Children from eight up who like building things need a first robot that they can put together themselves, drive around a room and use to fetch small objects. The product is a kit for a six-wheeled robot with a lifting gripper, steered by an infrared handset. The handset is a separate product, and the robot must see it from any side.

The child builds with a cross-head screwdriver. Any joint that needs heat, glue or a press must arrive finished. The robot runs on hard indoor floors and table tops. Children will lean on it, and will force the arm and the gripper by hand; neither may break it. The objects are upright and round, such as a marker pen or a chess piece.

The buyer is a toy and model-kit maker with its own tool room. It has plastics, sheet-metal, wire and woodworking shops, printing and packing lines and electronics assembly. Its regular suppliers cover castings, rubber, springs, turned parts, textiles, motors and fasteners. Pieces should survive loose packing in bags and need no fitting by hand.

| Need | Target or limit |
|---|---|
| Yearly volume | 30,000 |
| Length with the arm level | 250 mm at most |
| Width | 160 mm at most |
| Height with the arm up | 220 mm at most |
| Mass with cells | 450 g at most |
| Payload | 50 g, from the floor to 150 mm up, in 2 s |
| Objects held | 16 to 35 mm across |
| Speed on the level | 0.3 m/s at least |
| Slope, loaded, in any direction | 10° |
| Weight leaned on the top | 50 N |
| Supply | household cells, 6 V, reached only with a tool |
| Standards | EN 71-1, EN IEC 62115 |

The designer's answer:

**What the floor, the load and the child ask**

I assume 380 g for the robot: 68 g of motors, 92 g of cells and 220 g for the rest. With the payload it weighs 4.2 N.

- Slope of 10°: 4.2 N × sin 10° = 0.73 N. On wheels of 17.2 mm radius that is 6 mN m for each side.
- Turning on the spot: the four corner wheels scrub sideways. At a friction of 0.4 I allow 6 mN m more for each side.
- Lifting: 0.49 N held 120 mm from the lift axis is 0.059 N m. The arm adds about 0.03, so the lift needs 0.09 N m.
- Leaning: 50 N on the centre of the roof acts 17.5 mm behind the middle axle. If only the corner wheels touch the floor, 41.2 mm ahead and behind, each rear one carries 50 × 58.7 / 82.4 / 2 = 18 N, or 19 N with the robot's weight.

**Choices that set the layout**

| Question | Chosen | Rejected, and why |
|---|---|---|
| Steering | One motor for each side, geared to three wheels | A motor in every wheel adds 4 × 17 g. That makes 448 g of the 450 allowed, before six reductions |
| Corner wheels | Axles splayed 14° | Parallel axles 30.5 mm apart make 34.4 mm wheels overlap. Wheels of 29 mm would fit, but leave 0.3 mm under the gears |
| Lift drive | Spur gears with a slip clutch early in the train | A worm at the lift shaft cannot be turned back by hand. Its clutch would have to sit behind it and carry the full arm torque |
| Cells | Four AA, two by two, at the rear | Four AAA weigh about half as much and balance only half the payload |

The splay puts the wheel rims 41 mm apart lengthwise and leaves about 7 mm between neighbours. The price is some scrub, and corner gears that mesh at an angle. Their faces are only 1.6 mm wide, so the depth of mesh varies by 0.4 mm across them.

**Three wheels from one motor**

All four motors are the flat-sided 130 size, wound for 3 V. The two drive motors stand on edge, 20 mm apart, with shafts pointing opposite ways. Each train runs 8:50, 18:44 and 18:44 teeth, or 37.3 to 1. An idler on each side of the middle axle passes the motion to a corner wheel, so all three turn alike.

At 3 V the motor stalls at 3.5 mN m. I expect the gears to pass 73%. I rate each side at 25 mN m, twice the need above, and 192 rpm. That is π × 34.4 mm × 191.7 / 60 = 345 mm/s. The motor then gives 25 / 37.3 / 0.73 = 0.92 mN m, at which it could still turn 9,000 rpm; the rating asks for 7,200.

Axles are 3 mm steel in brass eyelets. A corner wheel touches the floor 38.7 mm outside its outer eyelet. At 19 N the bending stress is 19 × 38.7 / 2.65 mm³ = 277 MPa, which calls for cold-drawn wire.

**An arm that gives way**

Lift and gripper share one gear set: 8:36, then three steps of 10:36 on two 2 mm spindles. The lift adds 10:24 and reaches 504 to 1. The gripper drives a rack at 210 to 1.

| | Needed | Rated | Motor slips its clutch at |
|---|---|---|---|
| Lift | 0.09 N m | 0.12 N m, 70°/s | 0.15 N m |
| Rack | about 4 N | 12 N, 12 mm/s | 15 N |

At 12 N each claw presses with 6 N × 8.6 / 34 = 1.5 N where it holds the work. Two rubber faces then need a friction of only 0.16 to carry 50 g.

The second gear of each train is the clutch: eight ridges in grooves, held by a spring. It sits where the torque is 31 times smaller than at the lift shaft, so a 2 N spring is enough. I estimate that a quick hand slips it at 0.47 N m on the arm or 54 N on the rack. The teeth of the pinion that drives the rack, meshing over 5 mm at module 0.8, then see 54 / (5 × 0.8 × 0.35) = 39 MPa. Acetal yields near 65, so it takes that for a moment.

With the power off, the load brings at most 90 / 504 = 0.18 mN m back to the motor. The motor's own friction is about 0.27 mN m, so the arm should stay up.

**Keeping the nose down**

The held payload hangs 109 mm ahead of the front wheels' contact: 0.49 × 109 = 53 N mm. The cells lie 59 mm behind that line and give 0.90 × 59 = 53 N mm back. I estimate the loaded centre of mass at 17 mm behind the front contact and 54 mm up with the arm level. At the arm's worst angle the robot tips at about 16°.

**Pieces, materials and processes**

A robot holds 27 gears, or 810,000 a year. Moulding them finished is the only sensible route.

| Pieces | Material | Process, and what it asks |
|---|---|---|
| Chassis, covers, cell retainer, arm cases, plates, brackets, posts, wheels, claws, rods | ABS | Injection moulding; walls near 1.5 mm, draft, slides for cross holes |
| Gears, rack, spindle bushes | Acetal | Injection moulding; gates kept off running faces |
| Clutch pinions | PA6 | Injection moulding; unlike acetal, which it rubs on |
| Infrared window | Polycarbonate | Injection moulding |
| Axles, lift shaft | C10C steel wire | Cold formed and knurled; flats ground or milled |
| Clutch springs | Stainless 304 | Coiled |
| Grip strips | Rubber | Moulded to the jaw's curve |
| Board | FR4 | Two layers |

Motors, eyelets, spindles, cell contacts, plugs, switch, LED and screws are bought.

**Power and leads**

The board hangs inside the top cover, with the receiver under a window at the centre of the roof, to see the handset on any side. Receiver and chips aren't in the model yet. Two dual bridges pulse the motors: 3 V at most for the wheels and 2 V for the arm. A resettable fuse and a guard against reversed cells protect it. Drive leads come up through a window in the chassis. Gripper and LED leads cross the lift joint in a slack loop. Every lead ends in a keyed plug, and is long enough to lay the cover beside the robot.

**Building it, and opening it again**

Pinions, pressed gears, soldered parts, the window, the grip strips and the gripper's two spindles, with their gears and pressed bushes, arrive finished. The child seats the drive motors, then fits inner plates, gears, axles, outer plates and wheels. The chassis is turned over for cells, lift case, gripper and top cover. There are 46 screws, all cross-recessed.

To change the cells, four screws free the top cover and two the retainer. There is no hatch.

**Check against the brief**

| Target | Verdict |
|---|---|
| 30,000 a year | Moulding suits it; cavities and machine hours are still to be worked out |
| 250 × 160 × 220 mm | Met: 220 × 144 × 193 |
| 450 g | 380 g estimated; to be weighed |
| 50 g from the floor to 150 mm in 2 s | Met by calculation: held at 180 mm, after 95° in 1.4 s |
| 16 to 35 mm objects | To be tested. The tips open to about 56 mm, but at the floor the jaws lean 25° to an upright object. Where they touch it at 16 and 35 mm must be worked out first |
| 0.3 m/s | Met: 0.345 |
| 10° slope | Torque met; grip and tipping to be tested. The bare ABS rims need a friction of at least tan 10° = 0.18; if they slip, they need tyres |
| 50 N on top | Not met yet: a push at the roof's rear edge puts 25 N on each rear axle, or 25 × 38.7 / 2.65 = 365 MPa. Cold-drawn C10C can yield at about 300, so the axles need stronger steel. Cover, axles and axle posts are then to be tested |
| Forced by hand | To be tested: the clutch torque depends on friction, and against an end stop no clutch limits the force. Stop lugs, fork and claws have to be calculated for that |
| Handset seen from any side | To be tested with the arm raised in front of the window, once the receiver's height under it is settled |
| 6 V, tool to open | Met: 4 × 1.5 V, behind six screws |
| EN 71-1, EN IEC 62115 | To be tested. A wheel motor held still takes 1.65² × 3 / 2.1 = 3.9 W; its temperature must be worked out, and a cut-off added if it gets too hot |
| Built with a screwdriver | Not shown for the eight awkward screws below |
| Packed loose, no fitting by hand | Not shown: thin pegs and pins need a drop test in the bag, the fits a tolerance sum |

Weak spots, the first three still open:

- The eight corner-bracket screws lie under their bearing bosses, so the driver must lean. If children can't manage that, the screws must move sideways.
- The open gears clear the floor by 3 mm, which rules out carpet. Fingers can reach them too, so EN 71-1 may call for guards.
- At their rating the wheels can push 2.9 N, while about 1.2 N tips the loaded robot at the arm's worst angle. The controller must ramp starts and stops.
- Changing cells takes six screws.

design.py (build123d, millimetres) builds the pieces and their assembly, and ends with product, the parts list, where each made piece names the folder of its shop programs. Its other words: bodies: what moves as one, the first standing still; joins: how the copies of a body hold; joints: a tree, each at 0 in the pose drawn; stops: copies that meet at the end of a range; loops: pins that close a linkage; couples: gears, screws, belts and cables; rolls: how it runs on the floor; springs: their two ends; cables: drawn only; order: each copy with the way it comes from, and how far; show: about six seconds of the product at work; along: threaded on before the wire is fixed; yearly: how many are made in a year; spec: the ratings, loads, sizes and flows of such a product; drives: what moves each axis; tools: tool points with their payload. Part 1 of 3:

FILE: design.py
"""Six-wheeled infrared kit robot with a lifting gripper."""

from functools import cache
from math import acos, asin, atan2, cos, degrees, pi, radians, sin, sqrt, tan

from build123d import *


CUT, KEEP = Mode.SUBTRACT, Mode.INTERSECT
BASE = (Align.CENTER, Align.CENTER, Align.MIN)


def polar(start, length, angle):
    return start[0] + length * cos(radians(angle)), start[1] + length * sin(radians(angle))


# ---------------------------------------------------------------- sizes: mouldings and screws
WALL, RIB, DRAFT = 1.5, 1.3, 0.6
LEAD = 0.3                                   # lead-in of bores and pins
GATE_WELL_D, GATE_WELL = 1.5, 0.5            # sinks a pin gate's vestige under a face that runs or seats
SCREW, SCREW_L = 2.2, 6.5                    # thread-forming pan head, cross recess
LONG_SCREW_L = 9.5                           # those that come out to change the cells
PILOT, CLEAR, BOSS, WELL = 1.7, 2.4, 4.6, 4.8
SMALL_SCREW, SMALL_SCREW_L, SMALL_PILOT = 1.7, 6, 1.3

# ---------------------------------------------------------------- sizes: FA-130 motor
CAN_D, CAN_FLATS, CAN_L, CAP_L = 20.1, 15.1, 25, 4.8
NOSE_D, NOSE_L, TAIL_D, TAIL_L = 6.15, 1.7, 10, 2.3
SHAFT_D, SHAFT_OUT, SHAFT_L = 2, 10, 38
TAG = (5.6, 8.9, -22.5)                      # solder tag, from the middle of the front face
CAPACITOR_LEAN = 3                           # in the arm the capacitors are laid down on their cans

# ---------------------------------------------------------------- sizes: teeth
MODULE, PRESSURE, THINNING = 0.5, 20, 0.05
Z_PINION, Z_WHITE, Z_WHEEL, Z_SMALL = 8, 50, 44, 18
Z_STEP, Z_STEP_SMALL = 36, 10                # two-step gears of the arm
COARSE, Z_OUTPUT = 0.8, 24                   # module and wheel of the arm's last stages
SHIFT, CLOSE_UP = {Z_PINION: 0.3, Z_STEP_SMALL: 0.4}, 0.05   # small pinions mesh a little closer, as their bores' play opens them
FACE, WEB_RECESS = 1.6, 0.25
PINION_L = 3.6


def centres(a, b, module=MODULE):
    """Between a gear of a teeth and a larger one; b = 0 gives a rack's pitch line."""
    return module * ((a + b) / 2 + SHIFT.get(a, 0)) - (CLOSE_UP if a in SHIFT else 0)


# ---------------------------------------------------------------- sizes: running gear (x outward, y forward, h from the chassis toward the floor)
AXLE_D, AXLE_H, AXLE_FLATS, AXLE_FLAT_L = 3, 21, 2.4, 9
SPLAY = 14
MOTOR_Y = 10
MOTOR_H = AXLE_H - sqrt(centres(Z_PINION, Z_WHITE) ** 2 - MOTOR_Y ** 2)
IDLER_RISE = 10                              # degrees, from the middle axle to the blue gears
IDLER_Y, IDLER_H = polar((0, AXLE_H), centres(Z_SMALL, Z_WHEEL), IDLER_RISE)
CORNER_X, CORNER_Y = 24.2, 30.4              # middle of an orange gear
PLATE_T, INNER_X, OUTER_X = 2, 19.8, 32.1    # gear plates: thickness, faces toward the gears
PLATE_HALF, EAR_H, PINION_HOLE = 18.8, 34, 7.2
SKID_S, POST_S = -6.6, 1.5                   # faces toward the orange gear, along its axle
SKID_TIP = (15, 33.5)
BEARING_D, INNER_BOSS_L, OUTER_BOSS_L = 5.7, 2.7, 3.3
FOOT_T, FOOT_L, FOOT_SCREW, BRACKET_HALF = 2.1, 6.3, 3, 6
OUTER_FOOT_Y, INNER_FOOT_Y = 13.5, 14.7
PEG_D, PEG_L, PLATE_PEG_Y, SKID_PEG_T = 1.4, 0.8, 5, 4.2
EYELET_D, EYELET_BORE, EYELET_L, FLANGE_D, FLANGE_T = 3.7, 3.1, 4.5, 5.6, 0.4
END_PLAY = 0.1
WHITE_X, WHITE_L = INNER_X + FLANGE_T + END_PLAY, 5.5
GREEN_X = WHITE_X + WHITE_L + 2 * END_PLAY
GREEN_L = OUTER_X - FLANGE_T - END_PLAY - GREEN_X
HUB_D, PRESS_FIT = 6.2, 0.08
BLUE_L, BLUE_WHEEL_Z, BLUE_SMALL_L, BLUE_SHAFT_D, BLUE_PIN_D, BLUE_PIN_L = OUTER_X - INNER_X - 2 * END_PLAY, 2.4, 5.2, 3.4, 2, 2.7
MIDDLE_START, MIDDLE_CUP = 15, 44.7          # along the middle axle: its inner end, the cup's hub
CORNER_START, CORNER_CUP = -11.2, 18.4           # the same along a corner axle
CUP_D, CUP_L, CUP_SPHERE = 34.4, 26.6, 17.4
BARREL_D, BARREL_L, COLLAR_D = 6, 10.2, 13.4
LUG_H, LUG_W, SET_SCREW_Z, POCKET = 6.9, 5.7, 3.3, (3.3, 4)
SCREW_CLOCK = {("right", 1): 35, ("right", 0): -25, ("right", -1): -28, ("left", 1): 0, ("left", 0): -42, ("left", -1): -52}
COVER_X, COVER_Y, COVER_R, COVER_SCREW_X = 14, 17.4, 11.5, 8.6   # motor cover
VALLEY_H, SPINE_H = 17.4, 15.9
VENT, VENT_Y = (13.8, 2), 3

# ---------------------------------------------------------------- sizes: chassis (y rearward, z up from its underside)
DECK_Z = CUP_D / 2 + AXLE_H                  # above the floor
CHASSIS_T = 2
FRONT_Y, LUG_X, LUG_Y, SIDE_X = -49.5, 45.6, -30.3, 43.6
REAR_R, REAR_APEX = 68, 51.5
HORN = (32, 36.7)
WINDOW, WINDOW_Y = (13.8, 6.8), -22.9
BODY_SCREWS = [(s * x, y) for x, y in ((37.5, -42.4), (35.6, 26.6)) for s in (1, -1)]
CENTRE_HOLE, HOLE_D = (0, -45.3), 2.8
REAR_RIBS = [(18.6, 29.3), (15.8, 32.8), (13, 36.3), (10.2, 39.8)]   # length, y
FRONT_GROOVE = (26, -38.5)
FRONT_STEP = (18, 0.7)                       # half width and depth of the front edge's set-back middle
SLOTTED_MARK, SLOTTED_MARK_D, EJECTOR_MARK = (26.3, -46.4), 4, (16, 18)
LOW_BOSS_Z, SEAT_Z, TALL_BOSS_Z = 5, 6.5, 9.5

# ---------------------------------------------------------------- sizes: cells, IEC LR6
CELL_D, CELL_L, CELL_PITCH, CELL_Z = 14.3, 50.3, 14.6, 12.4   # the compartment takes the largest, 14.5 x 50.5
BOX_Y, BOX_X, BOX_HALF, BOX_TOP, BOX_WALL = 17.5, 28.2, 15.6, 34.4, 2.1   # at the very rear, where the cells balance the arm
FINGER_GAP, TAG_SLIT = 24, 2.6               # through both long walls; through the end wall, for the leads of the end terminals
BOX_SILL = 9                                 # top of the sills across both gaps, which tie the two ends together against the contact springs
BOX_CORNER, BOX_CORNER_INSIDE = 4, 1.8       # the rear corners, rounded to clear the top cover
CONTACT_T, CONTACT_W, CONTACT_EDGE, SPRING_L, DIMPLE_H = 0.4, 12, 7, 4.4, 1.25
# The slots' lips stand 0.6 ahead of each pip: the shortest nub, 1.0, reaches it, and the flat end of a reversed cell does not.
PIP_L, SLOT, LIP_T, LIP_GAP = 2, 1, 1.6, 8.6
RETAINER_HALF, RETAINER_SCREW_X = 9, 34.8
CONTACT_TAG, TAG_W, TAG_LEAD = 2.7, 1.8, 0.9   # an end terminal's tag, and its lead's place behind the plate
KEEPER_X, KEEPER_T, KEEPER_Z, KEEPER_H = BOX_X + 1.6, 1.2, CELL_Z + CONTACT_W / 2 + 1.2, 8   # the retainer's lugs over those tags

# ---------------------------------------------------------------- sizes: top cover and board
SKIRT_Z = TALL_BOSS_Z + WALL
DOME_TOP, DOME_ROUND, DOME_CORNER, DOME_STEP, SCALLOP_D = 67, 15, 17, 0.4, 5.4
BAY_X, BAY_Y = 32, -2.4
LEAD_SLOT = (19, 54)                         # width and top of the slot in the front wall
LENS_D, LENS_SPIGOT = 15, 12
BOARD_X, BOARD_Y, BOARD_R, BOARD_Z, BOARD_T = 29, 16, 6, 56, 1.6   # it lies over the cells; the places below count from its middle
BOARD_SCREWS = [(x, y) for x in (-23, 23) for y in (-11.5, 11.5)]
MOTOR_SOCKET_AT, MOTOR_POLES = (25.3, 4.3), 2.54                # shrouded, keyed, top entry
MOTOR_SOCKET, MOTOR_SOCKET_FLOOR = (7.4, 5, 10), 2
PLUG_L, PLUG_W, PLUG_T = 14, 5.2, 2.6        # motor plug
SOCKET_AT, POLE_PITCH = (16.5, 11), 2        # JST PH, top entry, for the cells and the LED
SOCKET, SOCKET_DEEP, PLUG_OUT = (5.9, 4.5, 6), 4.8, 2
SWITCH_AT, SWITCH_THROW, SWITCH_LUGS = (-13, 9.5), 2, 8.2

# ---------------------------------------------------------------- sizes: reduction shared by lift and gripper
GEAR_Z, STACK_END, PINION_FIRST = (2.1, 4.7, 7.1, 9.5), 17.9, 2.1   # the four wheels, along the shafts from the motor's face
STEP_FACE, FINAL_WHEEL, FINAL_FACE = 2, 3.2, 5
STEP_L, CLUTCH_L, FINAL_L = GEAR_Z[2] - GEAR_Z[0] - END_PLAY, GEAR_Z[3] - GEAR_Z[1] - END_PLAY, STACK_END - GEAR_Z[3]
STEP_HUB_D, THIRD_HUB_D = 4.6, 4.1
THIRD_GATE_R, CLUTCH_GATE_R, CLUTCH_ROOM = 2.4, 6.8, 0.6   # the room round the clutch pinion's flange takes its gate
SPINDLE_D, SPINDLE_L, SPINDLE_BORE = 2, 24, 2.15
# The second gear is a slip clutch. At 2.4 N on its ramps of 25 degrees it lets the motor give 0.15 N m to the lift or 15 N to the rack.
# It yields to a quick hand at about 0.47 N m or 54 N, with the friction of three meshes; the teeth of the last two gears then bear 34 to 39 MPa.
CLUTCH_WEB, CLUTCH_D, DOGS, DOG_R, DOG_H, DOG_RAMP = 0.85, 9.6, 8, (2.4, 4.4), 0.35, 25
SPRING_D, SPRING_WIRE, SPRING_COILS, SPRING_FREE, SPRING_FITTED = 3.2, 0.4, 9, 8.3, 6.5
SPRING_SEAT, GEAR_STOP = GEAR_Z[1] - SPRING_FITTED, STACK_END + END_PLAY   # what is on a spindle lies between these faces
CLUTCH_STOP = GEAR_Z[1] - DOG_H - 0.15       # a rib that keeps the wheel, when it backs away, off the first gear
SPINDLE_END = (SPINDLE_L - GEAR_STOP + SPRING_SEAT) / 2
SPINDLE_START = SPRING_SEAT - SPINDLE_END
BUSH_D, BUSH_L = 4.2, 3.2

# ---------------------------------------------------------------- sizes: lift segment (y, z of the chassis)
PIVOT = (-30, 30)
LIFT_B = polar(PIVOT, centres(Z_STEP_SMALL, Z_OUTPUT, COARSE), -59)
LIFT_A = polar(LIFT_B, centres(Z_STEP_SMALL, Z_STEP), 47)
LIFT_MOTOR = polar(LIFT_A, centres(Z_PINION, Z_STEP), 90)
LIFT_HALF, LIFT_FACE, LIFT_BACK, LIFT_TOP = 25, 4, BAY_Y - 0.6, 49.5
LIFT_SCREWS = [(LIFT_BACK - 4.6, 11.1), (PIVOT[0] + 1, 44.7)]
LIFT_FEET, TOE_Y, TOE_T = (LIFT_BACK - 6.5, -41), -47.5, 2.6   # the feet lie clear of the shaft and the stops, for the driver
LIFT_SHAFT_D, LIFT_FLATS, LIFT_SHOULDER, LIFT_SHAFT_HALF = 5, 3, LIFT_HALF + 0.2, 29.5
OUTPUT_X = LIFT_FACE + STACK_END - FINAL_FACE
OUTPUT_HUB, OUTPUT_HUB_D = (OUTPUT_X - 5, LIFT_HALF - WALL - 0.5), 7.8
RAISED, LIFT_RANGE = 70, 95
STOP_AT, STOP_L, STOP_H = (9, 11.4), 7.4, 4    # lugs that the fork meets: along the arm, square to it, out from the housing

# ---------------------------------------------------------------- sizes: gripper segment (x across, y along the arm, z up)
HEAD_X, HEAD_BACK, HEAD_FRONT, HEAD_Z, HEAD_ROUND = 30, 19, 65.5, 11.9, 3.5
NOSE_X, NOSE_FRONT, NOSE_Z, SILL_Y, SILL_Z = 25, 93, 6.5, 87, -9.4
FORK_IN, FORK_W, FORK_TAIL, FORK_Z, FORK_SCREW = LIFT_SHOULDER + 0.2, 4.4, -7.7, 6.6, -3.7
FORK_GAP, FORK_FLARE = LIFT_FLATS + 0.1, (1.6, 0.8)   # slides over the shaft's flats, and its screws draw it shut; length and depth of its lead-in
GRIP_FACE, GRIP_MOTOR = 0, 31
GRIP_A = GRIP_MOTOR + centres(Z_PINION, Z_STEP)
GRIP_B = GRIP_A + centres(Z_STEP_SMALL, Z_STEP)
HEAD_SCREWS = [(21.9, 27), (-8, 60.4)]
RACK_OUT = GRIP_FACE + STACK_END
RACK_IN, RACK_TAIL, RACK_NOSE = RACK_OUT - FINAL_FACE, GRIP_B - 3.7, 3.9
LEG_T, LEG_TOP = 3.2, -centres(Z_STEP_SMALL, 0, COARSE) - 1.25 * COARSE
RACK_T, RACK_TOP = 2.5, LEG_TOP + 2          # its cross bar, which lies higher than its legs
RACK_EYE, GUSSET_L, GUSSET_T = 1.6, 6.5, 1.6   # under the cross bar each leg widens by so much round its pin hole
CLAW_AT, CLAW_LEVER, LEVER_ANGLE, CLAW_Z = (8.5, 86.5), 9, 17, RACK_TOP - RACK_T / 2
CLAW_H, CLAW_HUB, CLAW_POST, CLAW_L = 8.6, 7.4, 4.2, 46
LEVER_PIN = polar(CLAW_AT, CLAW_LEVER, LEVER_ANGLE)
LINK_X, LINK_L, LINK_T, LINK_PIN = 14.2, 15, 2, 2.6
RACK_PIN_Y = LEVER_PIN[1] - sqrt(LINK_L ** 2 - (LEVER_PIN[0] - LINK_X) ** 2)
STROKE = 5.4
STRIP_W, STRIP_T = 8, 1
# The jaws are hollow: a flat tip, then two flanks that hold round work on four lines. The outer ones still toe in when wide open.
JAW, TOE_IN, HEEL, TIP_R, HOLLOW_R, JAW_WALL = (4, 11, 10), 40, 15, 2.5, 10, 2.4
HOLD_Y = CLAW_AT[1] + CLAW_L - 12             # where they hold work of 25 across
LED_Y, LED_LEAD_X = 88.5, 21.2
LEADS_AT, TIE_Z = (12, 23), 7.4              # where the leads leave the gripper cover
WIRE = 1.1


# ================================================================ sketches and features
def outline(*corners):
    """A polygon; a third number rounds that corner."""
    turning = sum(a[0] * b[1] - a[1] * b[0] for a, b in zip(corners, corners[1:] + corners[:1]))
    with BuildSketch() as sketch:
        Polygon(*[c[:2] for c in corners][::1 if turning > 0 else -1], align=None)
        for x, y, radius in (c for c in corners if len(c) == 3):
            fillet(sketch.vertices().sort_by_distance((x, y, 0))[0], radius)
    return sketch.sketch


def both_sides(*corners):
    """An outline from its right half, listed toward +y."""
    return outline(*corners, *[(-c[0], *c[1:]) for c in reversed(corners) if c[0]])


def oblong(x0, x1, y0, y1):
    return outline((x0, y0), (x1, y0), (x1, y1), (x0, y1))


def disc(x, y, d):
    with BuildSketch() as sketch:
        with Locations((x, y)):
            Circle(d / 2)
    return sketch.sketch


def slot(x, y, length, width, angle=0):
    with BuildSketch() as sketch:
        with Locations((x, y)):
            SlotOverall(length, width, rotation=angle)
    return sketch.sketch


def inset(shape, by):
    with BuildSketch() as sketch:
        add(shape)
        offset(amount=-by, kind=Kind.INTERSECTION)
    return sketch.sketch


def prism(sketch, z0, z1, draft=DRAFT, edge=0):
    """A sketch drawn from z0 to z1, narrowing by the draft as it goes; edge rounds the far end."""
    with BuildPart() as part:
        extrude(sketch, abs(z1 - z0), taper=draft)
        if edge:
            fillet(part.faces().sort_by(Axis.Z)[-1].edges(), edge)
    return (part.part if z1 > z0 else part.part.mirror(Plane.XY)).moved(Pos(0, 0, z0))


def pad(sketch, z0, z1, draft=DRAFT, edge=0):
    add(prism(sketch, z0, z1, draft, edge))


def pocket(sketch, z0, z1, draft=DRAFT, edge=0):
    add(prism(sketch, z0, z1, draft, edge), mode=CUT)


def turned(*points):
    """A solid of revolution about z through (radius, z) points."""
    with BuildPart() as part:
        revolve(Plane.XZ * outline(*points), Axis.Z)
    return part.part


def bore(x, y, d, z0, z1, lead=LEAD, draft=0):
    """A hole from its chamfered mouth at z0 to z1; with draft, d is its size halfway down."""
    way, taper = 1 if z1 > z0 else -1, abs(z1 - z0) / 2 * tan(radians(draft))
    add(turned((0, z0), (d / 2 + taper + lead, z0), (d / 2 + taper, z0 + way * lead), (d / 2 - taper, z1), (0, z1)).moved(Pos(x, y)), mode=CUT)


def peg(d, z0, z1, lead=0.2):
    way = 1 if z1 > z0 else -1
    return turned((0, z0), (d / 2, z0), (d / 2, z1 - way * lead), (d / 2 - lead, z1), (0, z1))


def gate_well(x, z0, z1):
    pocket(disc(x, 0, GATE_WELL_D), z0, z1, 20)


def gate_notch(z):
    """Across the lower end of a hub that is too narrow for a well."""
    pocket(oblong(0, STEP_HUB_D, -GATE_WELL_D / 2, GATE_WELL_D / 2), z, z + GATE_WELL, 20)


def across(y, z, d, x0, x1):
    """A cylinder along x."""
    return Solid.make_cylinder(d / 2, abs(x1 - x0), Plane((min(x0, x1), y, z), z_dir=(1, 0, 0)))


def ends(width, start, end):
    """The two corners on the right side and the two on the left side of a strip, looking from start to end."""
    angle = degrees(atan2(end[1] - start[1], end[0] - start[0]))
    return [polar(p, width / 2, angle + turn) for p, turn in ((start, -90), (end, -90), (end, 90), (start, 90))]


def strip(width, start, end):
    return outline(*ends(width, start, end))


def pitch_radius(z, module=MODULE):
    return module * z / 2


def root_radius(z, module=MODULE):
    return pitch_radius(z, module) - module * (1.25 - SHIFT.get(z, 0))


def tip_radius(z, module=MODULE):
    shift = SHIFT.get(z, 0)
    return pitch_radius(z, module) + module * (1 + shift - (0.15 if shift else 0))


@cache
def teeth(z, module):
    """An involute spur gear with a tooth on +x."""
    alpha, pitch = radians(PRESSURE), pitch_radius(z, module)
    base, root, tip = pitch * cos(alpha), root_radius(z, module), tip_radius(z, module)
    thickness = module * (pi / 2 + 2 * SHIFT.get(z, 0) * tan(alpha)) - THINNING

    def flank(radius, side, tooth):
        roll = acos(min(base / radius, 1))
        half = thickness / (2 * pitch) + tan(alpha) - alpha - (tan(roll) - roll)
        return polar((0, 0), radius, 360 * tooth / z + side * degrees(half))

    low = base if base > root + 0.05 else root
    edges = []
    for k in range(z):
        for side in (-1, 1):
            edges.append(Edge.make_three_point_arc(*[flank(r, side, k) for r in (low, (low + tip) / 2, tip)]))
            if low > root:
                edges.append(Edge.make_line(flank(root, side, k), flank(low, side, k)))
        edges.append(Edge.make_line(flank(tip, -1, k), flank(tip, 1, k)))
        edges.append(Edge.make_line(flank(root, 1, k), flank(root, -1, k + 1)))
    with BuildSketch() as sketch:
        add(Face(Wire(edges)))
    return sketch.sketch


def toothed(z, z0, z1, hub=0, module=MODULE):
    """Adds a toothed wheel; with a hub diameter its web is recessed."""
    pad(teeth(z, module), z0, z1, 0)
    for level, way in ((z0, 1), (z1, -1)) if hub else ():
        inner, outer, floor = hub / 2, root_radius(z) - 1.3, level + way * WEB_RECESS
        add(turned((inner, level), (outer, level), (outer - WEB_RECESS, floor), (inner + WEB_RECESS, floor)), mode=CUT)


# ================================================================ gears
@cache
def make_pinion():
    with BuildPart() as part:
        toothed(Z_PINION, 0, PINION_L)
        bore(0, 0, SHAFT_D - 0.05, 0, PINION_L, 0.1)       # pressed on the knurl of the motor's shaft
    return part.part


@cache
def make_white_gear():
    with BuildPart() as part:
        toothed(Z_WHITE, END_PLAY, END_PLAY + FACE, hub=11)
        toothed(Z_SMALL, END_PLAY + FACE, WHITE_L)
        pad(disc(0, 0, HUB_D), END_PLAY, 0, 0)
        bore(0, 0, AXLE_D + 0.2, WHITE_L, 0)               # runs loose on the middle axle
    return part.part


@cache
def make_green_gear():
    with BuildPart() as part:
        toothed(Z_WHEEL, 0, FACE, hub=HUB_D + 1)
        pad(disc(0, 0, HUB_D), FACE, GREEN_L)
        bore(0, 0, AXLE_D - PRESS_FIT, GREEN_L, 0)
    return part.part


@cache
def make_orange_gear():
    inner, outer = SKID_S + FLANGE_T + END_PLAY, POST_S - FLANGE_T - END_PLAY
    with BuildPart() as part:
        toothed(Z_WHEEL, -FACE / 2, FACE / 2, hub=HUB_D + 1)
        pad(disc(0, 0, HUB_D), -FACE / 2, inner)
        pad(disc(0, 0, HUB_D), FACE / 2, outer, 0)
        bore(0, 0, AXLE_D - PRESS_FIT, outer, inner)
    return part.part


@cache
def make_blue_gear():
    step, top = BLUE_WHEEL_Z + FACE, BLUE_WHEEL_Z + FACE + BLUE_SMALL_L
    shaft, rim = BLUE_SHAFT_D / 2, root_radius(Z_SMALL) - 0.95
    with BuildPart() as part:
        toothed(Z_WHEEL, BLUE_WHEEL_Z, step, hub=11)
        toothed(Z_SMALL, step, top)
        add(turned((shaft, top), (rim, top), (rim - 0.06, step + 0.3), (shaft + 0.06, step + 0.3)), mode=CUT)   # cored
        pad(disc(0, 0, BLUE_SHAFT_D), BLUE_WHEEL_Z, 0)
        pad(disc(0, 0, BLUE_SHAFT_D), top, BLUE_L)
        add(peg(BLUE_PIN_D, 0, -BLUE_PIN_L, LEAD))
        add(peg(BLUE_PIN_D, BLUE_L, BLUE_L + BLUE_PIN_L, LEAD))
    return part.part


@cache
def make_step_gear():
    hub_end = SPRING_SEAT + END_PLAY - GEAR_Z[0]
    with BuildPart() as part:
        toothed(Z_STEP, 0, STEP_FACE, hub=7)
        toothed(Z_STEP_SMALL, STEP_FACE, STEP_L)
        pad(disc(0, 0, STEP_HUB_D), 0, hub_end)
        bore(0, 0, SPINDLE_BORE, hub_end, STEP_L, 0.15)
        gate_notch(hub_end)
    return part.part


@cache
def make_third_gear():
    top, hub_end = GEAR_Z[3] + FINAL_WHEEL + END_PLAY - GEAR_Z[2], STACK_END - GEAR_Z[2]
    with BuildPart() as part:
        toothed(Z_STEP, 0, STEP_FACE, hub=7)
        toothed(Z_STEP_SMALL, STEP_FACE, top)
        pad(disc(0, 0, THIRD_HUB_D), top, hub_end)
        for mouth in (0, hub_end):
            bore(0, 0, SPINDLE_BORE - 0.03, mouth, hub_end / 2, 0.1, DRAFT)
        gate_well(THIRD_GATE_R, 0, GATE_WELL)
    return part.part


def dogs(inner, outer):
    """The clutch's radial ridges, which stand on its web."""
    half = DOG_H / tan(radians(DOG_RAMP))
    ridge = Plane.YZ * prism(outline((-half, CLUTCH_WEB), (half, CLUTCH_WEB), (0, CLUTCH_WEB + DOG_H)), inner, outer, 0)
    return [ridge.rotate(Axis.Z, 360 * k / DOGS) for k in range(DOGS)]


@cache
def make_clutch_wheel():  # backs away against its spring when overloaded
    with BuildPart() as part:
        toothed(Z_STEP, 0, STEP_FACE)
        bore(0, 0, CLUTCH_D + 2 * CLUTCH_ROOM, STEP_FACE, CLUTCH_WEB)
        add(dogs(*DOG_R))
        bore(0, 0, SPINDLE_BORE, CLUTCH_WEB, 0, 0.1)
        gate_well(CLUTCH_GATE_R, 0, GATE_WELL)
    return part.part


@cache
def make_clutch_pinion():
    with BuildPart() as part:
        pad(disc(0, 0, CLUTCH_D), CLUTCH_WEB, STEP_FACE, 0)
        toothed(Z_STEP_SMALL, STEP_FACE, CLUTCH_L)
        add(dogs(DOG_R[0] - 0.2, CLUTCH_D), mode=CUT)
        bore(0, 0, SPINDLE_BORE, CLUTCH_L, CLUTCH_WEB, 0.1)
    return part.part


@cache
def make_clutch_spring():
    with BuildPart() as part:
        Cylinder(SPRING_D / 2, SPRING_FITTED, align=BASE)
        Cylinder(SPRING_D / 2 - SPRING_WIRE, SPRING_FITTED, align=BASE, mode=CUT)
    return part.part


@cache
def make_final_gear():
    with BuildPart() as part:
        toothed(Z_STEP, 0, FINAL_WHEEL)
        add(turned((2.6, 0), (7, 0), (6.8, 1.4, 0.4), (2.8, 1.4, 0.4)), mode=CUT)   # cored
        toothed(Z_STEP_SMALL, FINAL_WHEEL, FINAL_L, module=COARSE)
        bore(0, 0, SPINDLE_BORE, FINAL_L, 0)
        gate_notch(0)
    return part.part


@cache
def make_spindle_bush():
    """Pressed home on each end of the gripper's spindles: it keeps gears and spring on, and lies in the housing's cradles"""
    with BuildPart() as part:
        add(peg(BUSH_D, 0, BUSH_L, 0.5))
        bore(0, 0, SPINDLE_D - 0.05, 0, SPINDLE_END, 0.1)
    return part.part


@cache
def make_output_gear():
    start, end = (x - OUTPUT_X for x in OUTPUT_HUB)
    hub, rim, web = OUTPUT_HUB_D / 2, root_radius(Z_OUTPUT, COARSE) - 1.7, 2
    with BuildPart() as part:
        toothed(Z_OUTPUT, 0, FINAL_FACE, module=COARSE)
        add(turned((hub, FINAL_FACE), (rim, FINAL_FACE), (rim - 0.1, web, 0.4), (hub + 0.1, web, 0.4)), mode=CUT)   # cored
        pad(disc(0, 0, OUTPUT_HUB_D), FINAL_FACE, end)
        pad(disc(0, 0, OUTPUT_HUB_D), 0, start)
        bore(0, 0, LIFT_SHAFT_D - PRESS_FIT, start, end)
    return part.part


# ================================================================ axles and wheels
def shaft(d, length, flats, flat_zones):
    """Steel wire with chamfered ends and pairs of flats."""
    with BuildPart() as part:
        Cylinder(d / 2, length, align=BASE)
        chamfer(part.edges().filter_by(GeomType.CIRCLE), LEAD)
        for z0, z1 in flat_zones:
            for side in (1, -1):
                pocket(oblong(side * flats / 2, side * d, -d, d), z0, z1, 0)
    return part.part


MIDDLE_L = MIDDLE_CUP + AXLE_FLAT_L - MIDDLE_START
CORNER_L = CORNER_CUP + AXLE_FLAT_L - CORNER_START
LIFT_SHAFT_L, LIFT_FLAT_L = 2 * LIFT_SHAFT_HALF, LIFT_SHAFT_HALF - LIFT_SHOULDER


@cache
def make_middle_axle():  # knurled under the green gear
    return shaft(AXLE_D, MIDDLE_L, AXLE_FLATS, [(MIDDLE_L - AXLE_FLAT_L, MIDDLE_L)])


@cache
def make_corner_axle():  # knurled under the orange gear
    return shaft(AXLE_D, CORNER_L, AXLE_FLATS, [(CORNER_L - AXLE_FLAT_L, CORNER_L)])


@cache
def make_lift_shaft():  # knurled under the output gear
    return shaft(LIFT_SHAFT_D, LIFT_SHAFT_L, LIFT_FLATS, [(0, LIFT_FLAT_L), (LIFT_SHAFT_L - LIFT_FLAT_L, LIFT_SHAFT_L)])


CUP_RIM_Z = CUP_L - LEAD                     # widest line of the bowl


def cup_cross_cores():
    """The set screw's hole and the pocket behind it, both along +x."""
    side = Plane((0, 0, 0), x_dir=(0, 1, 0), z_dir=(1, 0, 0))
    return [side * prism(disc(0, SET_SCREW_Z, PILOT), LUG_H + 0.5, AXLE_FLATS / 2 - 0.2, 0),
            side * prism(oblong(-POCKET[0] / 2, POCKET[0] / 2, BARREL_L - POCKET[1], BARREL_L), LUG_H + 0.5, 2.7, 1)]


@cache
def make_cup_wheel():
    centre = CUP_RIM_Z + sqrt(CUP_SPHERE ** 2 - (CUP_D / 2) ** 2)
    lean = tan(radians(DRAFT))
    with BuildPart() as part:
        with Locations((0, 0, centre)):
            Sphere(CUP_SPHERE, rotation=(0, 0, 180))
        add(turned((0, 0), (CUP_D, 0), (CUP_D, CUP_RIM_Z), (CUP_D / 2, CUP_RIM_Z), (CUP_D / 2 - LEAD, CUP_L), (0, CUP_L)), mode=KEEP)
        pad(disc(0, 0, COLLAR_D + 0.1), BARREL_L + 5, BARREL_L, edge=0.4)
        pad(disc(0, 0, BARREL_D + 0.1), BARREL_L, 0, edge=0.4)
        # lug for the set screw
        foot, top = SET_SCREW_Z - LUG_W / 2, BARREL_L + 5
        plan = both_sides((LUG_W / 2 - 0.1, foot, LUG_W / 2 - 0.2), (LUG_W / 2 - 0.1 + lean * (top - foot), top))
        lug = Plane((0, 0, 0), x_dir=(0, 1, 0), z_dir=(1, 0, 0)) * prism(plan, 0, LUG_H + 1, 0)
        lug &= prism(oblong(-LUG_H, LUG_H + lean * BARREL_L, -LUG_H, LUG_H), top, 0)
        add(lug.fillet(0.5, lug.faces().sort_by(Axis.X)[-1].edges().sort_by(Axis.Z)[:-1]))
        # hollow of the bowl and of the collar
        with Locations((0, 0, centre)):
            Sphere(CUP_SPHERE - WALL, rotation=(0, 0, 180), mode=CUT)
        pocket(disc(0, 0, COLLAR_D - 2 * WALL), centre, BARREL_L + WALL, edge=0.6)
        # seat of the axle's flats
        with BuildSketch(mode=Mode.PRIVATE) as seat:
            Circle(AXLE_D / 2 + 0.05)
            Rectangle(AXLE_FLATS + 0.1, 2 * AXLE_D, mode=KEEP)
        pocket(seat.sketch, 0, AXLE_FLAT_L + 0.3, 0)
        add(turned((0, 0), (AXLE_D / 2 + LEAD, 0), (0, AXLE_D / 2 + LEAD)), mode=CUT)
        add(cup_cross_cores(), mode=CUT)
    return part.part


# ================================================================ gear plates and brackets: z along the axle, y toward the floor
UPRIGHT = Plane((0, 0, 0), x_dir=(1, 0, 0), z_dir=(0, -1, 0))   # a sketch on it has x and z; it is drawn toward -y


def foot_hole(x, face, way, level=0):
    return UPRIGHT * prism(disc(x, face + way * FOOT_SCREW, CLEAR), -level + 0.1, -level - FOOT_T - 0.3, 0)


def foot_plan(x, root, tip, half):
    toe = min(3.9, half - 0.8)
    return outline((x - half, root), (x + half, root), (x + toe, tip, toe + 0.2), (x - toe, tip, toe + 0.2))


def foot(x, face, way, half, level=0):
    """Adds a rounded foot with its screw hole, standing out from a face along z."""
    root, tip = face - way * 0.5, face + way * FOOT_L
    with BuildPart(mode=Mode.PRIVATE) as block:
        add(UPRIGHT * prism(foot_plan(x, root, tip, half), -level, -level - FOOT_T - 0.1, 0))
        rim = block.faces().sort_by(Axis.Y)[-1].edges().sort_by(Axis.Z, reverse=way < 0)[1:]
        chamfer(rim, 0.6)
        top = level + FOOT_T + (FOOT_SCREW + 0.5) * tan(radians(DRAFT))
        add(prism(oblong(x - 10, x + 10, level - 5, top), root, tip + way), mode=KEEP)
    add(block.part)
    add(foot_hole(x, face, way, level), mode=CUT)


def bearing(face, way, length):
    """Adds the boss and the seat of an eyelet; the gears lie on the side of z = 0."""
    pad(disc(0, AXLE_H, BEARING_D), face, face + way * length, edge=0.3)
    bore(0, AXLE_H, EYELET_D + 0.04, 0, face + way * length, 0.15)   # a push fit: the gear beside it keeps the flange in


def locating_pegs(spread):
    for x in (-spread, spread):
        add(UPRIGHT * peg(PEG_D, 0, PEG_L).moved(Pos(x, -PLATE_T / 2)))


@cache
def make_inner_plate():
    with BuildPart() as part:
        pad(both_sides((PLATE_HALF, 0), (PLATE_HALF + 0.8, EAR_H + 2.6, 2.3), (4, AXLE_H + 3.6, 6)), 0, -PLATE_T, 0)
        bearing(-PLATE_T, -1, INNER_BOSS_L)
        for side in (1, -1):
            foot(side * INNER_FOOT_Y, 0, 1, PLATE_HALF - INNER_FOOT_Y - 0.1)
            bore(side * IDLER_Y, IDLER_H, BLUE_PIN_D + 0.2, 0, -PLATE_T)
        pocket(disc(MOTOR_Y, MOTOR_H, PINION_HOLE), 0, -PLATE_T, 0)
        locating_pegs(PLATE_PEG_Y)
    return part.part


@cache
def make_outer_plate():
    with BuildPart() as part:
        pad(both_sides((PLATE_HALF, 0), (PLATE_HALF, IDLER_H + 3.2, 3), (0, AXLE_H + 3.3, 20)), 0, PLATE_T, 0)
        bearing(PLATE_T, 1, OUTER_BOSS_L)
        for side in (1, -1):
            foot(side * OUTER_FOOT_Y, PLATE_T, 1, PLATE_HALF - OUTER_FOOT_Y - 0.1)
            bore(side * IDLER_Y, IDLER_H, BLUE_PIN_D + 0.2, 0, PLATE_T)
    return part.part


@cache
def make_skid_bracket_a():
    t, h = SKID_TIP
    with BuildPart() as part:
        pad(outline((-BRACKET_HALF, 0), (BRACKET_HALF, 0), (3.6, AXLE_H - 2, 4), (t + 1, h - 1.2, 1.8), (t - 1.6, h + 1.7, 1.8),
                    (4, AXLE_H + 4.6, 8), (-3, AXLE_H + 2.8, 3.4)), 0, -PLATE_T, 0)
        bearing(-PLATE_T, -1, INNER_BOSS_L)
        foot(0, -PLATE_T, -1, BRACKET_HALF - 0.4)
        locating_pegs(SKID_PEG_T)
    return part.part


@cache
def make_skid_bracket_b():
    with BuildPart() as part:
        add(make_skid_bracket_a())
        mirror(about=Plane.YZ, mode=Mode.REPLACE)
    return part.part


@cache
def make_axle_post():
    with BuildPart() as part:
        pad(both_sides((BRACKET_HALF, 0), (3, AXLE_H + 3.3, 3.2)), 0, PLATE_T, 0)
        bearing(PLATE_T, 1, OUTER_BOSS_L)
        foot(0, PLATE_T, 1, BRACKET_HALF - 0.4)
    return part.part


# ================================================================ motor cover: z toward the floor
def motor_seats(level):
    """The bosses of both drive motors, which point opposite ways."""
    inner = CAN_L / 2 - 1
    return [across(side * MOTOR_Y, level, d + 0.05, way * inner, way * (COVER_X + 1))
            for side in (1, -1) for way, d in ((side, NOSE_D), (-side, TAIL_D))]


def bays(radius, valley):
    """Both rounded bays and the strip between them, right across the cover."""
    with BuildPart() as part:
        add([across(side * MOTOR_Y, MOTOR_H, 2 * radius, -COVER_X - 1, COVER_X + 1) for side in (1, -1)])
        pad(oblong(-COVER_X - 1, COVER_X + 1, -MOTOR_Y, MOTOR_Y), MOTOR_H - 1, valley, 0)
        for side in (1, -1):
            pad(oblong(-COVER_X - 1, COVER_X + 1, side * MOTOR_Y, side * 2.2 * MOTOR_Y), MOTOR_H - 1, MOTOR_H + 5, 0)
    return part.part


def motor_cover_room():
    return bays(CAN_D / 2 + 0.02, SPINE_H) & prism(oblong(-CAN_L / 2 - 0.2, CAN_L / 2 + 0.2, -20, 20), MOTOR_H, 25)


@cache
def make_motor_cover():
    with BuildPart() as part:
        pad(oblong(-COVER_X - 0.1, COVER_X + 0.1, -COVER_Y - 0.1, COVER_Y + 0.1), MOTOR_H, 25)
        add(bays(COVER_R, VALLEY_H), mode=KEEP)
        add([motor_cover_room(), *motor_seats(MOTOR_H)], mode=CUT)
        for side in (1, -1):
            pocket(oblong(side * (CAN_L / 2 - 0.3), side * 2 * COVER_X, -1.1, 1.1), 25, MOTOR_H - 1)
            # seam over the motor's front face
            seam = side * (CAN_L / 2 - 0.3)
            add((across(side * MOTOR_Y, MOTOR_H, 2 * COVER_R + 1, seam, seam + side * 3) - across(side * MOTOR_Y, MOTOR_H, 2 * COVER_R - 0.4, -20, 20))
                & prism(oblong(-20, 20, 0, side * 20), VALLEY_H - 1, 25, 0), mode=CUT)
            pocket(disc(side * COVER_SCREW_X, 0, 4.2), 25, VALLEY_H)
            pocket(disc(side * COVER_SCREW_X, 0, SMALL_SCREW + 0.2), VALLEY_H, SPINE_H - 1, 0)
            for y in (-VENT_Y, VENT_Y):
                pocket(slot(0, side * MOTOR_Y + y, *VENT), 25, SPINE_H, 0)
    return part.part


# ================================================================ places on the underside
UNDER = Rot(180, 0, 0)                       # from (x, y forward, h) to the chassis
SIDES = {"right": UNDER, "left": UNDER * Rot(0, 0, 180)}


def station(k):
    """Frame of the middle axle (0) or a corner axle (1, -1) of one side: z along it, y toward the floor, origin on the chassis."""
    turn = radians(k * SPLAY)
    return Plane((abs(k) * CORNER_X, k * CORNER_Y, 0), x_dir=(-sin(turn), cos(turn), 0), z_dir=(cos(turn), sin(turn), 0)).location


def foot_screws():
    """Frames under the sixteen feet's screws, z toward the floor."""
    spots = [station(0) * Pos(y, 0, x + FOOT_SCREW) for x, y0 in ((INNER_X, INNER_FOOT_Y), (OUTER_X + PLATE_T, OUTER_FOOT_Y)) for y in (y0, -y0)]
    spots += [station(k) * Pos(0, 0, s) for s in (SKID_S - PLATE_T - FOOT_SCREW, POST_S + PLATE_T + FOOT_SCREW) for k in (1, -1)]
    return [side * spot * Rot(-90, 0, 0) for side in SIDES.values() for spot in spots]


def plan_of(place):
    return place.position.X, place.position.Y


LIFT_FOOT_SPOTS = [(s * (LIFT_HALF + FOOT_SCREW), y) for s in (1, -1) for y in LIFT_FEET]
RETAINER_SPOTS = [(s * RETAINER_SCREW_X, BOX_Y) for s in (1, -1)]


# ================================================================ chassis: underside at z = 0
def wire_channel():  # leads the rear motor's wires under both motors
    return outline((5, -19.5), (12, -19.5), (12, -12), (6, -4), (6, 4), (12, 12), (12, 19.5), (5, 19.5), (2.8, 8), (2.8, -8))


def pole_signs(x, y, front_plus):
    """Plus and minus for one layer of cells, whose front one has its plus toward that end."""
    signs = []
    for column in (-1, 1):
        plus, at = -column * front_plus * x, BOX_Y + column * y
        with BuildSketch() as sketch:
            with Locations((plus, at), (-plus, at)):
                Rectangle(3.2, 1.1)
            with Locations((plus, at)):
                Rectangle(1.1, 3.2)
        signs += sketch.sketch.faces()
    return signs


def contact_slots(end):
    """The ribs on one end wall. Each contact slides down between two lips onto a ledge, and a wall parts the two columns.

    At +x that wall and the outer guides stop 2.6 above the end terminals, and the upper bridge stands on them."""
    wall, back, face = end * (BOX_X + 0.8), end * (BOX_X - SLOT), end * (BOX_X - SLOT - LIP_T)
    column, top, shelf = CELL_PITCH / 2, BOX_TOP - 6, CELL_Z + CELL_PITCH - CONTACT_W / 2
    inner_lip, inner_edge, outer_edge = column - LIP_GAP / 2, column - CONTACT_W / 2 - 0.1, column + CONTACT_W / 2 + 0.1
    ribs = [prism(oblong(face, back, BOX_Y - inner_lip, BOX_Y + inner_lip), CHASSIS_T, top),
            prism(oblong(back - end * 0.8, wall, BOX_Y - inner_edge, BOX_Y + inner_edge), CHASSIS_T, shelf if end > 0 else top)]
    for side in (1, -1):
        side_wall, middle = BOX_Y + side * (BOX_HALF + 0.8), BOX_Y + side * column
        ribs += [prism(oblong(face, back, middle + side * LIP_GAP / 2, side_wall), CHASSIS_T, top),
                 prism(oblong(back - end * 0.8, wall, BOX_Y + side * outer_edge, side_wall), CHASSIS_T, shelf if end > 0 else top),
                 prism(oblong(back - end * 0.3, wall, middle - RIB / 2, middle + RIB / 2), CHASSIS_T, CELL_Z - CONTACT_EDGE)]
        if end > 0:
            ribs.append(prism(oblong(back - 0.8, wall, BOX_Y + side * (column + CONTACT_EDGE + 0.1), side_wall), CHASSIS_T, top))
    return ribs


@cache
def compartment():
    """Takes two layers of two cells. Both long walls are open in the middle, down to a sill, so that a finger gets at the lower layer"""
    x, y0, y1 = BOX_X, BOX_Y - BOX_HALF, BOX_Y + BOX_HALF
    spread, guide = (BOX_TOP - CHASSIS_T) * tan(radians(DRAFT)), CELL_PITCH + 0.05
    with BuildPart() as part:
        pad(both_sides((x + BOX_WALL, y0 - BOX_WALL, BOX_WALL), (x + BOX_WALL, y1 + BOX_WALL, BOX_CORNER)), CHASSIS_T, BOX_TOP)
        pocket(both_sides((x + spread, y0 - spread), (x + spread, y1 + spread, BOX_CORNER_INSIDE)), BOX_TOP, CHASSIS_T)
        for y, floor in ((y0 - 5, CHASSIS_T), (y1 + 5, BOX_SILL)):
            pocket(oblong(-FINGER_GAP / 2 - spread, FINGER_GAP / 2 + spread, BOX_Y, y), BOX_TOP, floor)
        pad(oblong(-15, 15, BOX_Y - guide - WALL, BOX_Y - guide), CHASSIS_T, BOX_SILL)   # the front sill stands behind the motors' leads and the cores of the posts
        for y in (BOX_Y - CELL_PITCH / 2, BOX_Y + CELL_PITCH / 2):
            pocket(oblong(x - 1, x + 5, y - TAG_SLIT / 2, y + TAG_SLIT / 2), BOX_TOP, CELL_Z + CONTACT_W / 2 - 1.2)
        for end in (1, -1):
            add(contact_slots(end))
            pad(oblong(end * 14.4, end * 15.7, y0 - 0.5, y1 + 0.5), CHASSIS_T, CELL_Z - CELL_D / 2)
            for side in (1, -1):
                pad(oblong(end * 14.2, end * 15.9, BOX_Y + side * guide, BOX_Y + side * (BOX_HALF + 0.8)), CHASSIS_T, BOX_TOP - 4)
    return part.part


def bracket_seats():
    """Low rims round the feet of the skid brackets, cheeks beside the posts, and stops behind posts and outer plates."""
    sole = foot_plan(0, SKID_S - PLATE_T + 0.5, SKID_S - PLATE_T - FOOT_L, BRACKET_HALF - 0.4)
    rim = UPRIGHT * (prism(inset(sole, -1.1), 0, -0.4, 0) - prism(inset(sole, -0.15), 0, -0.4, 0)) & prism(oblong(-10, 10, 0, 1), SKID_S - PLATE_T - 0.2, -20, 0)
    cheek = BRACKET_HALF + 0.1
    stop = UPRIGHT * prism(both_sides((cheek + 0.9, POST_S - RIB), (cheek + 0.9, POST_S + PLATE_T), (cheek, POST_S + PLATE_T), (cheek, POST_S)), 0, -0.8, 0)
    seats = [station(0) * prism(oblong(-6, 6, 0, 0.8), OUTER_X, OUTER_X - RIB, 0), *(station(k) * seat for k in (1, -1) for seat in (rim, stop))]
    return [side * seat for side in SIDES.values() for seat in seats]

@cache
def make_chassis():
    step_x, step = FRONT_STEP
    with BuildPart() as part:
        pad(both_sides((step_x - step, FRONT_Y + step), (step_x + step, FRONT_Y), (LUG_X, FRONT_Y, 3.5), (LUG_X, LUG_Y, 1), (SIDE_X, LUG_Y + 1.3),
                       (SIDE_X - 0.7, 16, 150), (40.3, 37.6), (HORN[0], 42, 0.4), HORN, (0, REAR_APEX, REAR_R)), 0, CHASSIS_T, 0)
        # underside: shallow ribs, groove and marks, motor cradles, posts of the motor cover
        add([prism(slot(0, y, length, 1.9), 0, -0.5, 20) for length, y in REAR_RIBS])
        pocket(slot(0, FRONT_GROOVE[1], FRONT_GROOVE[0], 1.9), 0, 0.4, 20)
        for sx in (1, -1):
            x, y = sx * SLOTTED_MARK[0], SLOTTED_MARK[1]
            pocket(disc(x, y, SLOTTED_MARK_D), 0, 0.3, 0)
            pad(slot(x, y, SLOTTED_MARK_D + 1, 1, -60), 0.3, 0, 0)
            for sy in (1, -1):
                pocket(disc(sx * EJECTOR_MARK[0], sy * EJECTOR_MARK[1], 3), 0, 0.15, 0)
                pad(oblong(sx * (CAN_L / 2 + 0.05), sx * (COVER_X + 0.1), sy * 1.1, sy * (COVER_Y + 0.1)), 0, -MOTOR_H)
            pad(disc(sx * COVER_SCREW_X, 0, 4.5), 0, -SPINE_H)
            bore(sx * COVER_SCREW_X, 0, SMALL_PILOT, -SPINE_H, -SPINE_H + SMALL_SCREW_L, 0.2, DRAFT)
            pocket(disc(sx * COVER_SCREW_X, 0, 2.2), CHASSIS_T, -SPINE_H + SMALL_SCREW_L + RIB)
        add([UNDER * seat for seat in motor_seats(MOTOR_H)], mode=CUT)
        for spot in BODY_SCREWS:
            pocket(disc(*spot, HOLE_D), 0, 1.2, 0)
        add([prism(disc(*spot, 6.6), 0, 0.15, 0) for spot in (*BODY_SCREWS, CENTRE_HOLE)], mode=CUT)
        pocket(oblong(-WINDOW[0] / 2, WINDOW[0] / 2, WINDOW_Y - WINDOW[1] / 2, WINDOW_Y + WINDOW[1] / 2), 0, CHASSIS_T + 1, 0)
        add(bracket_seats())
        for side in SIDES.values():          # holes for the pegs
            for place, spread in ((station(0) * Pos(0, 0, INNER_X), PLATE_PEG_Y), *((station(k) * Pos(0, 0, SKID_S), SKID_PEG_T) for k in (1, -1))):
                for t in (-spread, spread):
                    bore(*plan_of(side * place * Pos(t, 0, -PLATE_T / 2)), PEG_D + 0.1, 0, PEG_L + 0.15, 0.15)
        # upper face: back of the wire channel, lips that locate the top cover, battery compartment, screw bosses
        pad(inset(wire_channel(), -1.2), CHASSIS_T, CHASSIS_T + 0.8, 0)
        pocket(wire_channel(), 0, 1.3, 0)
        add([prism(strip(RIB, (sx * 40.2, -26), (sx * 39.7, 11)), CHASSIS_T, CHASSIS_T + 2, 0) for sx in (1, -1)])
        add([prism(sign, CHASSIS_T, CHASSIS_T + 0.3, 0) for sign in pole_signs(18.5, CELL_PITCH / 2, 1)])
        add(compartment())
        feet = [plan_of(place) for place in foot_screws()]
        bosses = [(spot, LOW_BOSS_Z) for spot in feet] + [(spot, SEAT_Z) for spot in LIFT_FOOT_SPOTS] + [(spot, TALL_BOSS_Z) for spot in RETAINER_SPOTS + BODY_SCREWS]
        add([prism(disc(*spot, BOSS), CHASSIS_T, top + RIB * (spot[1] > BOX_Y + BOX_HALF - BOSS / 2)) for spot, top in bosses])   # blind under the compartment's corners
        floor = part.edges().filter_by(Axis.X).filter_by_position(Axis.Z, CHASSIS_T - 0.1, CHASSIS_T + 0.1)
        fillet([edge for edge in floor.filter_by_position(Axis.Y, BOX_Y - BOX_HALF, REAR_APEX) if edge.length > FINGER_GAP / 2], WALL / 2)   # roots of the sills
        for sx in (1, -1):                   # webs between bosses that stand close to each other or to a lip
            pad(strip(2.4, (sx * RETAINER_SCREW_X, BOX_Y), (sx * (OUTER_X + PLATE_T + FOOT_SCREW), OUTER_FOOT_Y)), CHASSIS_T, LOW_BOSS_Z - 0.5, 0)
            pad(oblong(sx * (INNER_X + FOOT_SCREW), sx * (BOX_X - SLOT - 0.8), INNER_FOOT_Y + 0.2, INNER_FOOT_Y + 1.8), CHASSIS_T, LOW_BOSS_Z - 0.5, 0)
        for spot, top in bosses:
            bore(*spot, PILOT, *((0, top) if spot in feet else (top, 1.2)), draft=DRAFT)
        pad(disc(*CENTRE_HOLE, 5.6), CHASSIS_T, SEAT_Z)
        bore(*CENTRE_HOLE, HOLE_D, SEAT_Z, 0, draft=DRAFT)
    return part.part


# ================================================================ cell retainer and top cover, in the chassis's coordinates
RETAINER_LEG_X, RETAINER_LEG_HALF = BOX_X + BOX_WALL + 0.5, 5.5


def retainer_room():
    return prism(oblong(-RETAINER_LEG_X, RETAINER_LEG_X, BOX_Y - 15, BOX_Y + 15), TALL_BOSS_Z, BOX_TOP)


def keeper_rooms():
    return [prism(oblong(BOX_X, RETAINER_SCREW_X, BOX_Y + s * 4.7, BOX_Y + s * 10), TALL_BOSS_Z, KEEPER_Z, 3) for s in (1, -1)]


def keeper(side):
    """A lug on the leg's edge. It runs down the wall's slit outside the lead, and keeps the end terminal off the bridge above it when that lead is pulled."""
    root, near, far = (BOX_Y + side * y for y in (RETAINER_LEG_HALF - 0.5, (CELL_PITCH - TAG_W) / 2, (CELL_PITCH + TAG_W) / 2))
    plan = outline((RETAINER_LEG_X + 0.1, root), (RETAINER_LEG_X + WALL - 0.2, root), (KEEPER_X + KEEPER_T, far), (KEEPER_X, far), (KEEPER_X, near), (BOX_X + BOX_WALL, near))
    pad(plan, KEEPER_Z, KEEPER_Z + KEEPER_H)


@cache
def make_cell_retainer():
    x, half, top = RETAINER_LEG_X + WALL, RETAINER_LEG_HALF, BOX_TOP + WALL
    with BuildPart() as part:
        pad(both_sides((x - 10, BOX_Y - RETAINER_HALF), (x - 5, BOX_Y - half), (x, BOX_Y - half),
                       (x, BOX_Y + half), (x - 5, BOX_Y + half), (x - 10, BOX_Y + RETAINER_HALF)), TALL_BOSS_Z, top, edge=0.6)
        add([retainer_room(), *keeper_rooms()], mode=CUT)
        for side in (1, -1):
            keeper(side)
        for sx, spot in zip((1, -1), RETAINER_SPOTS):
            tip = sx * (RETAINER_SCREW_X + 3)
            pad(outline((sx * (x - 0.7), BOX_Y - 4.5), (tip, BOX_Y - 3.5, 3), (tip, BOX_Y + 3.5, 3), (sx * (x - 0.7), BOX_Y + 4.5)), TALL_BOSS_Z, TALL_BOSS_Z + FOOT_T, 0)
            pocket(disc(*spot, CLEAR), TALL_BOSS_Z, TALL_BOSS_Z + FOOT_T, 0)
        pad(oblong(BOX_X - 1.2, BOX_X + 0.2, BOX_Y - 3, BOX_Y + 3), BOX_TOP, CELL_Z + CELL_PITCH + CONTACT_W / 2 + 0.1, 0)   # keeps the upper bridge down
        add([prism(sign, top, top - 0.3, 0) for sign in pole_signs(18.5, RETAINER_HALF / 2, -1)], mode=CUT)
    return part.part


@cache
def cover_body(wall):
    """The top cover's outside, or with a wall the room under it: a low skirt round the lift segment, and a dome with scallops for the rear screws."""
    front, side, corner, rear = (42.8, FRONT_Y + 0.8), (42, 14, 100), (40, 32.4), (0, REAR_APEX - 0.9, REAR_R)
    skirt = both_sides((BAY_X, BAY_Y, 0.8), (BAY_X, front[1], 2.5), (*front, 4), side, (*corner, 4), rear)
    dome = both_sides(front, side, (*corner, DOME_CORNER), rear)
    with BuildPart() as shell:
        pad(inset(dome, wall + DOME_STEP), CHASSIS_T, DOME_TOP - wall, 1)
        fillet(shell.faces().sort_by(Axis.Z)[-1].edges().sort_by(Axis.Y)[1:], DOME_ROUND - wall)
        add(prism(oblong(-50, 50, BAY_Y + wall + 0.15, 50), CHASSIS_T, DOME_TOP + 1), mode=KEEP)
        fillet(shell.faces().filter_by(GeomType.PLANE).sort_by(Axis.Y)[0].edges().sort_by(Axis.Z)[1:], 3.5 - wall)
        width = SCALLOP_D + 2 * wall + 2 * (DOME_TOP - SKIRT_Z) * tan(radians(DRAFT))
        for (x, y), heading in zip(BODY_SCREWS[2:], (30, 150)):
            pocket(slot(*polar((x, y), 10, heading), 20 + width, width, heading), DOME_TOP, SKIRT_Z - wall)
        pad(inset(skirt, wall) if wall else skirt, CHASSIS_T, SKIRT_Z - wall, 1)
    return shell.part


def cover_notches():
    """The slot for the leads and room for two of the chassis's bosses, all open toward the chassis."""
    width, top = LEAD_SLOT
    return [prism(oblong(-width / 2 - 1, width / 2 + 1, BAY_Y - 2, BAY_Y + 5), CHASSIS_T, top, 1),
            *(prism(oblong(s * (BAY_X - 1), s * (BAY_X + 2.5), -35, -29.2), CHASSIS_T, LOW_BOSS_Z + 0.7, 2) for s in (1, -1))]


@cache
def make_top_cover():
    inside = DOME_TOP - WALL
    with BuildPart() as part:
        for x, y in BOARD_SCREWS:
            pad(disc(x, BOX_Y + y, BOSS), DOME_TOP, BOARD_Z + BOARD_T)
            bore(x, BOX_Y + y, PILOT, BOARD_Z + BOARD_T, DOME_TOP, draft=DRAFT)
        add(cover_body(WALL / 2), mode=KEEP)
        add(cover_body(0) - cover_body(WALL))
        add(cover_notches(), mode=CUT)
        pad(disc(0, BOX_Y, LENS_SPIGOT + 2.4), inside, inside - 1.5)
        bore(0, BOX_Y, LENS_SPIGOT, DOME_TOP, inside - 1.5)
        x, y = SWITCH_AT[0], BOX_Y + SWITCH_AT[1]
        pocket(oblong(x - 2.6, x + 2.6, y - 1.5, y + 1.5), DOME_TOP + 1, inside - 1, 0)
        for spot in BODY_SCREWS:
            pocket(disc(*spot, CLEAR), SKIRT_Z, TALL_BOSS_Z, 0)
    return part.part


@cache
def make_infrared_window():  # cemented into the top cover
    radius, wall, rim = LENS_D / 2, 1.2, 0.8
    with BuildPart() as part:
        with Locations((0, 0, rim - sqrt((radius + 1) ** 2 - radius ** 2))):
            Sphere(radius + 1)
        split(bisect_by=Plane.XY.offset(rim))
        pad(disc(0, 0, LENS_D), rim, 0, 0)
        add(peg(LENS_SPIGOT - 0.1, 0, -2.8, LEAD))
        add(turned((0, -2.8), (LENS_SPIGOT / 2 - wall, -2.8), (LENS_SPIGOT / 2 - wall - 0.1, 2.2, 2), (0, 4)), mode=CUT)
    return part.part


@cache
def make_board():
    with BuildPart() as part:
        pad(both_sides((BOARD_X, -BOARD_Y, BOARD_R), (BOARD_X, BOARD_Y, BOARD_R)), 0, BOARD_T, 0)
        with Locations(*[(*spot, BOARD_T) for spot in BOARD_SCREWS]):
            Hole(CLEAR / 2)
        with Locations(*[(SWITCH_AT[0] + x, SWITCH_AT[1], BOARD_T) for x in (-SWITCH_LUGS / 2, SWITCH_LUGS / 2)]):
            Hole(0.75)
    return part.part


# ================================================================ lift segment: x and y are the chassis's y and z, z runs across the robot
def lift_outline():
    y, z = PIVOT
    return outline((LIFT_BACK, SEAT_Z, 4.4), (LIFT_BACK, LIFT_TOP, 4.4), (y - 1.5, LIFT_TOP, 5), (y - 16.9, z + 1.6, 13.4), (y - 2.6, SEAT_Z, 9))


def lift_room(way):
    return prism(inset(lift_outline(), WALL), LIFT_FACE, way * (LIFT_HALF - WALL), edge=0.8)


def lift_wells():
    return [prism(disc(*spot, WELL + 0.6), -LIFT_HALF - STOP_H, LIFT_FACE - WALL) for spot in LIFT_SCREWS]


def lift_cores():
    """Hollow the cover's screw bosses from outside."""
    return [prism(disc(*spot, 4.1), LIFT_HALF + STOP_H, LIFT_FACE + SCREW_L - 1 + RIB) for spot in LIFT_SCREWS]


def lift_notch():
    return prism(oblong(LIFT_BACK - 5, LIFT_BACK + 1, LIFT_TOP - 4.6, LIFT_TOP - WALL), LIFT_FACE, LIFT_FACE - 2.8, 0)
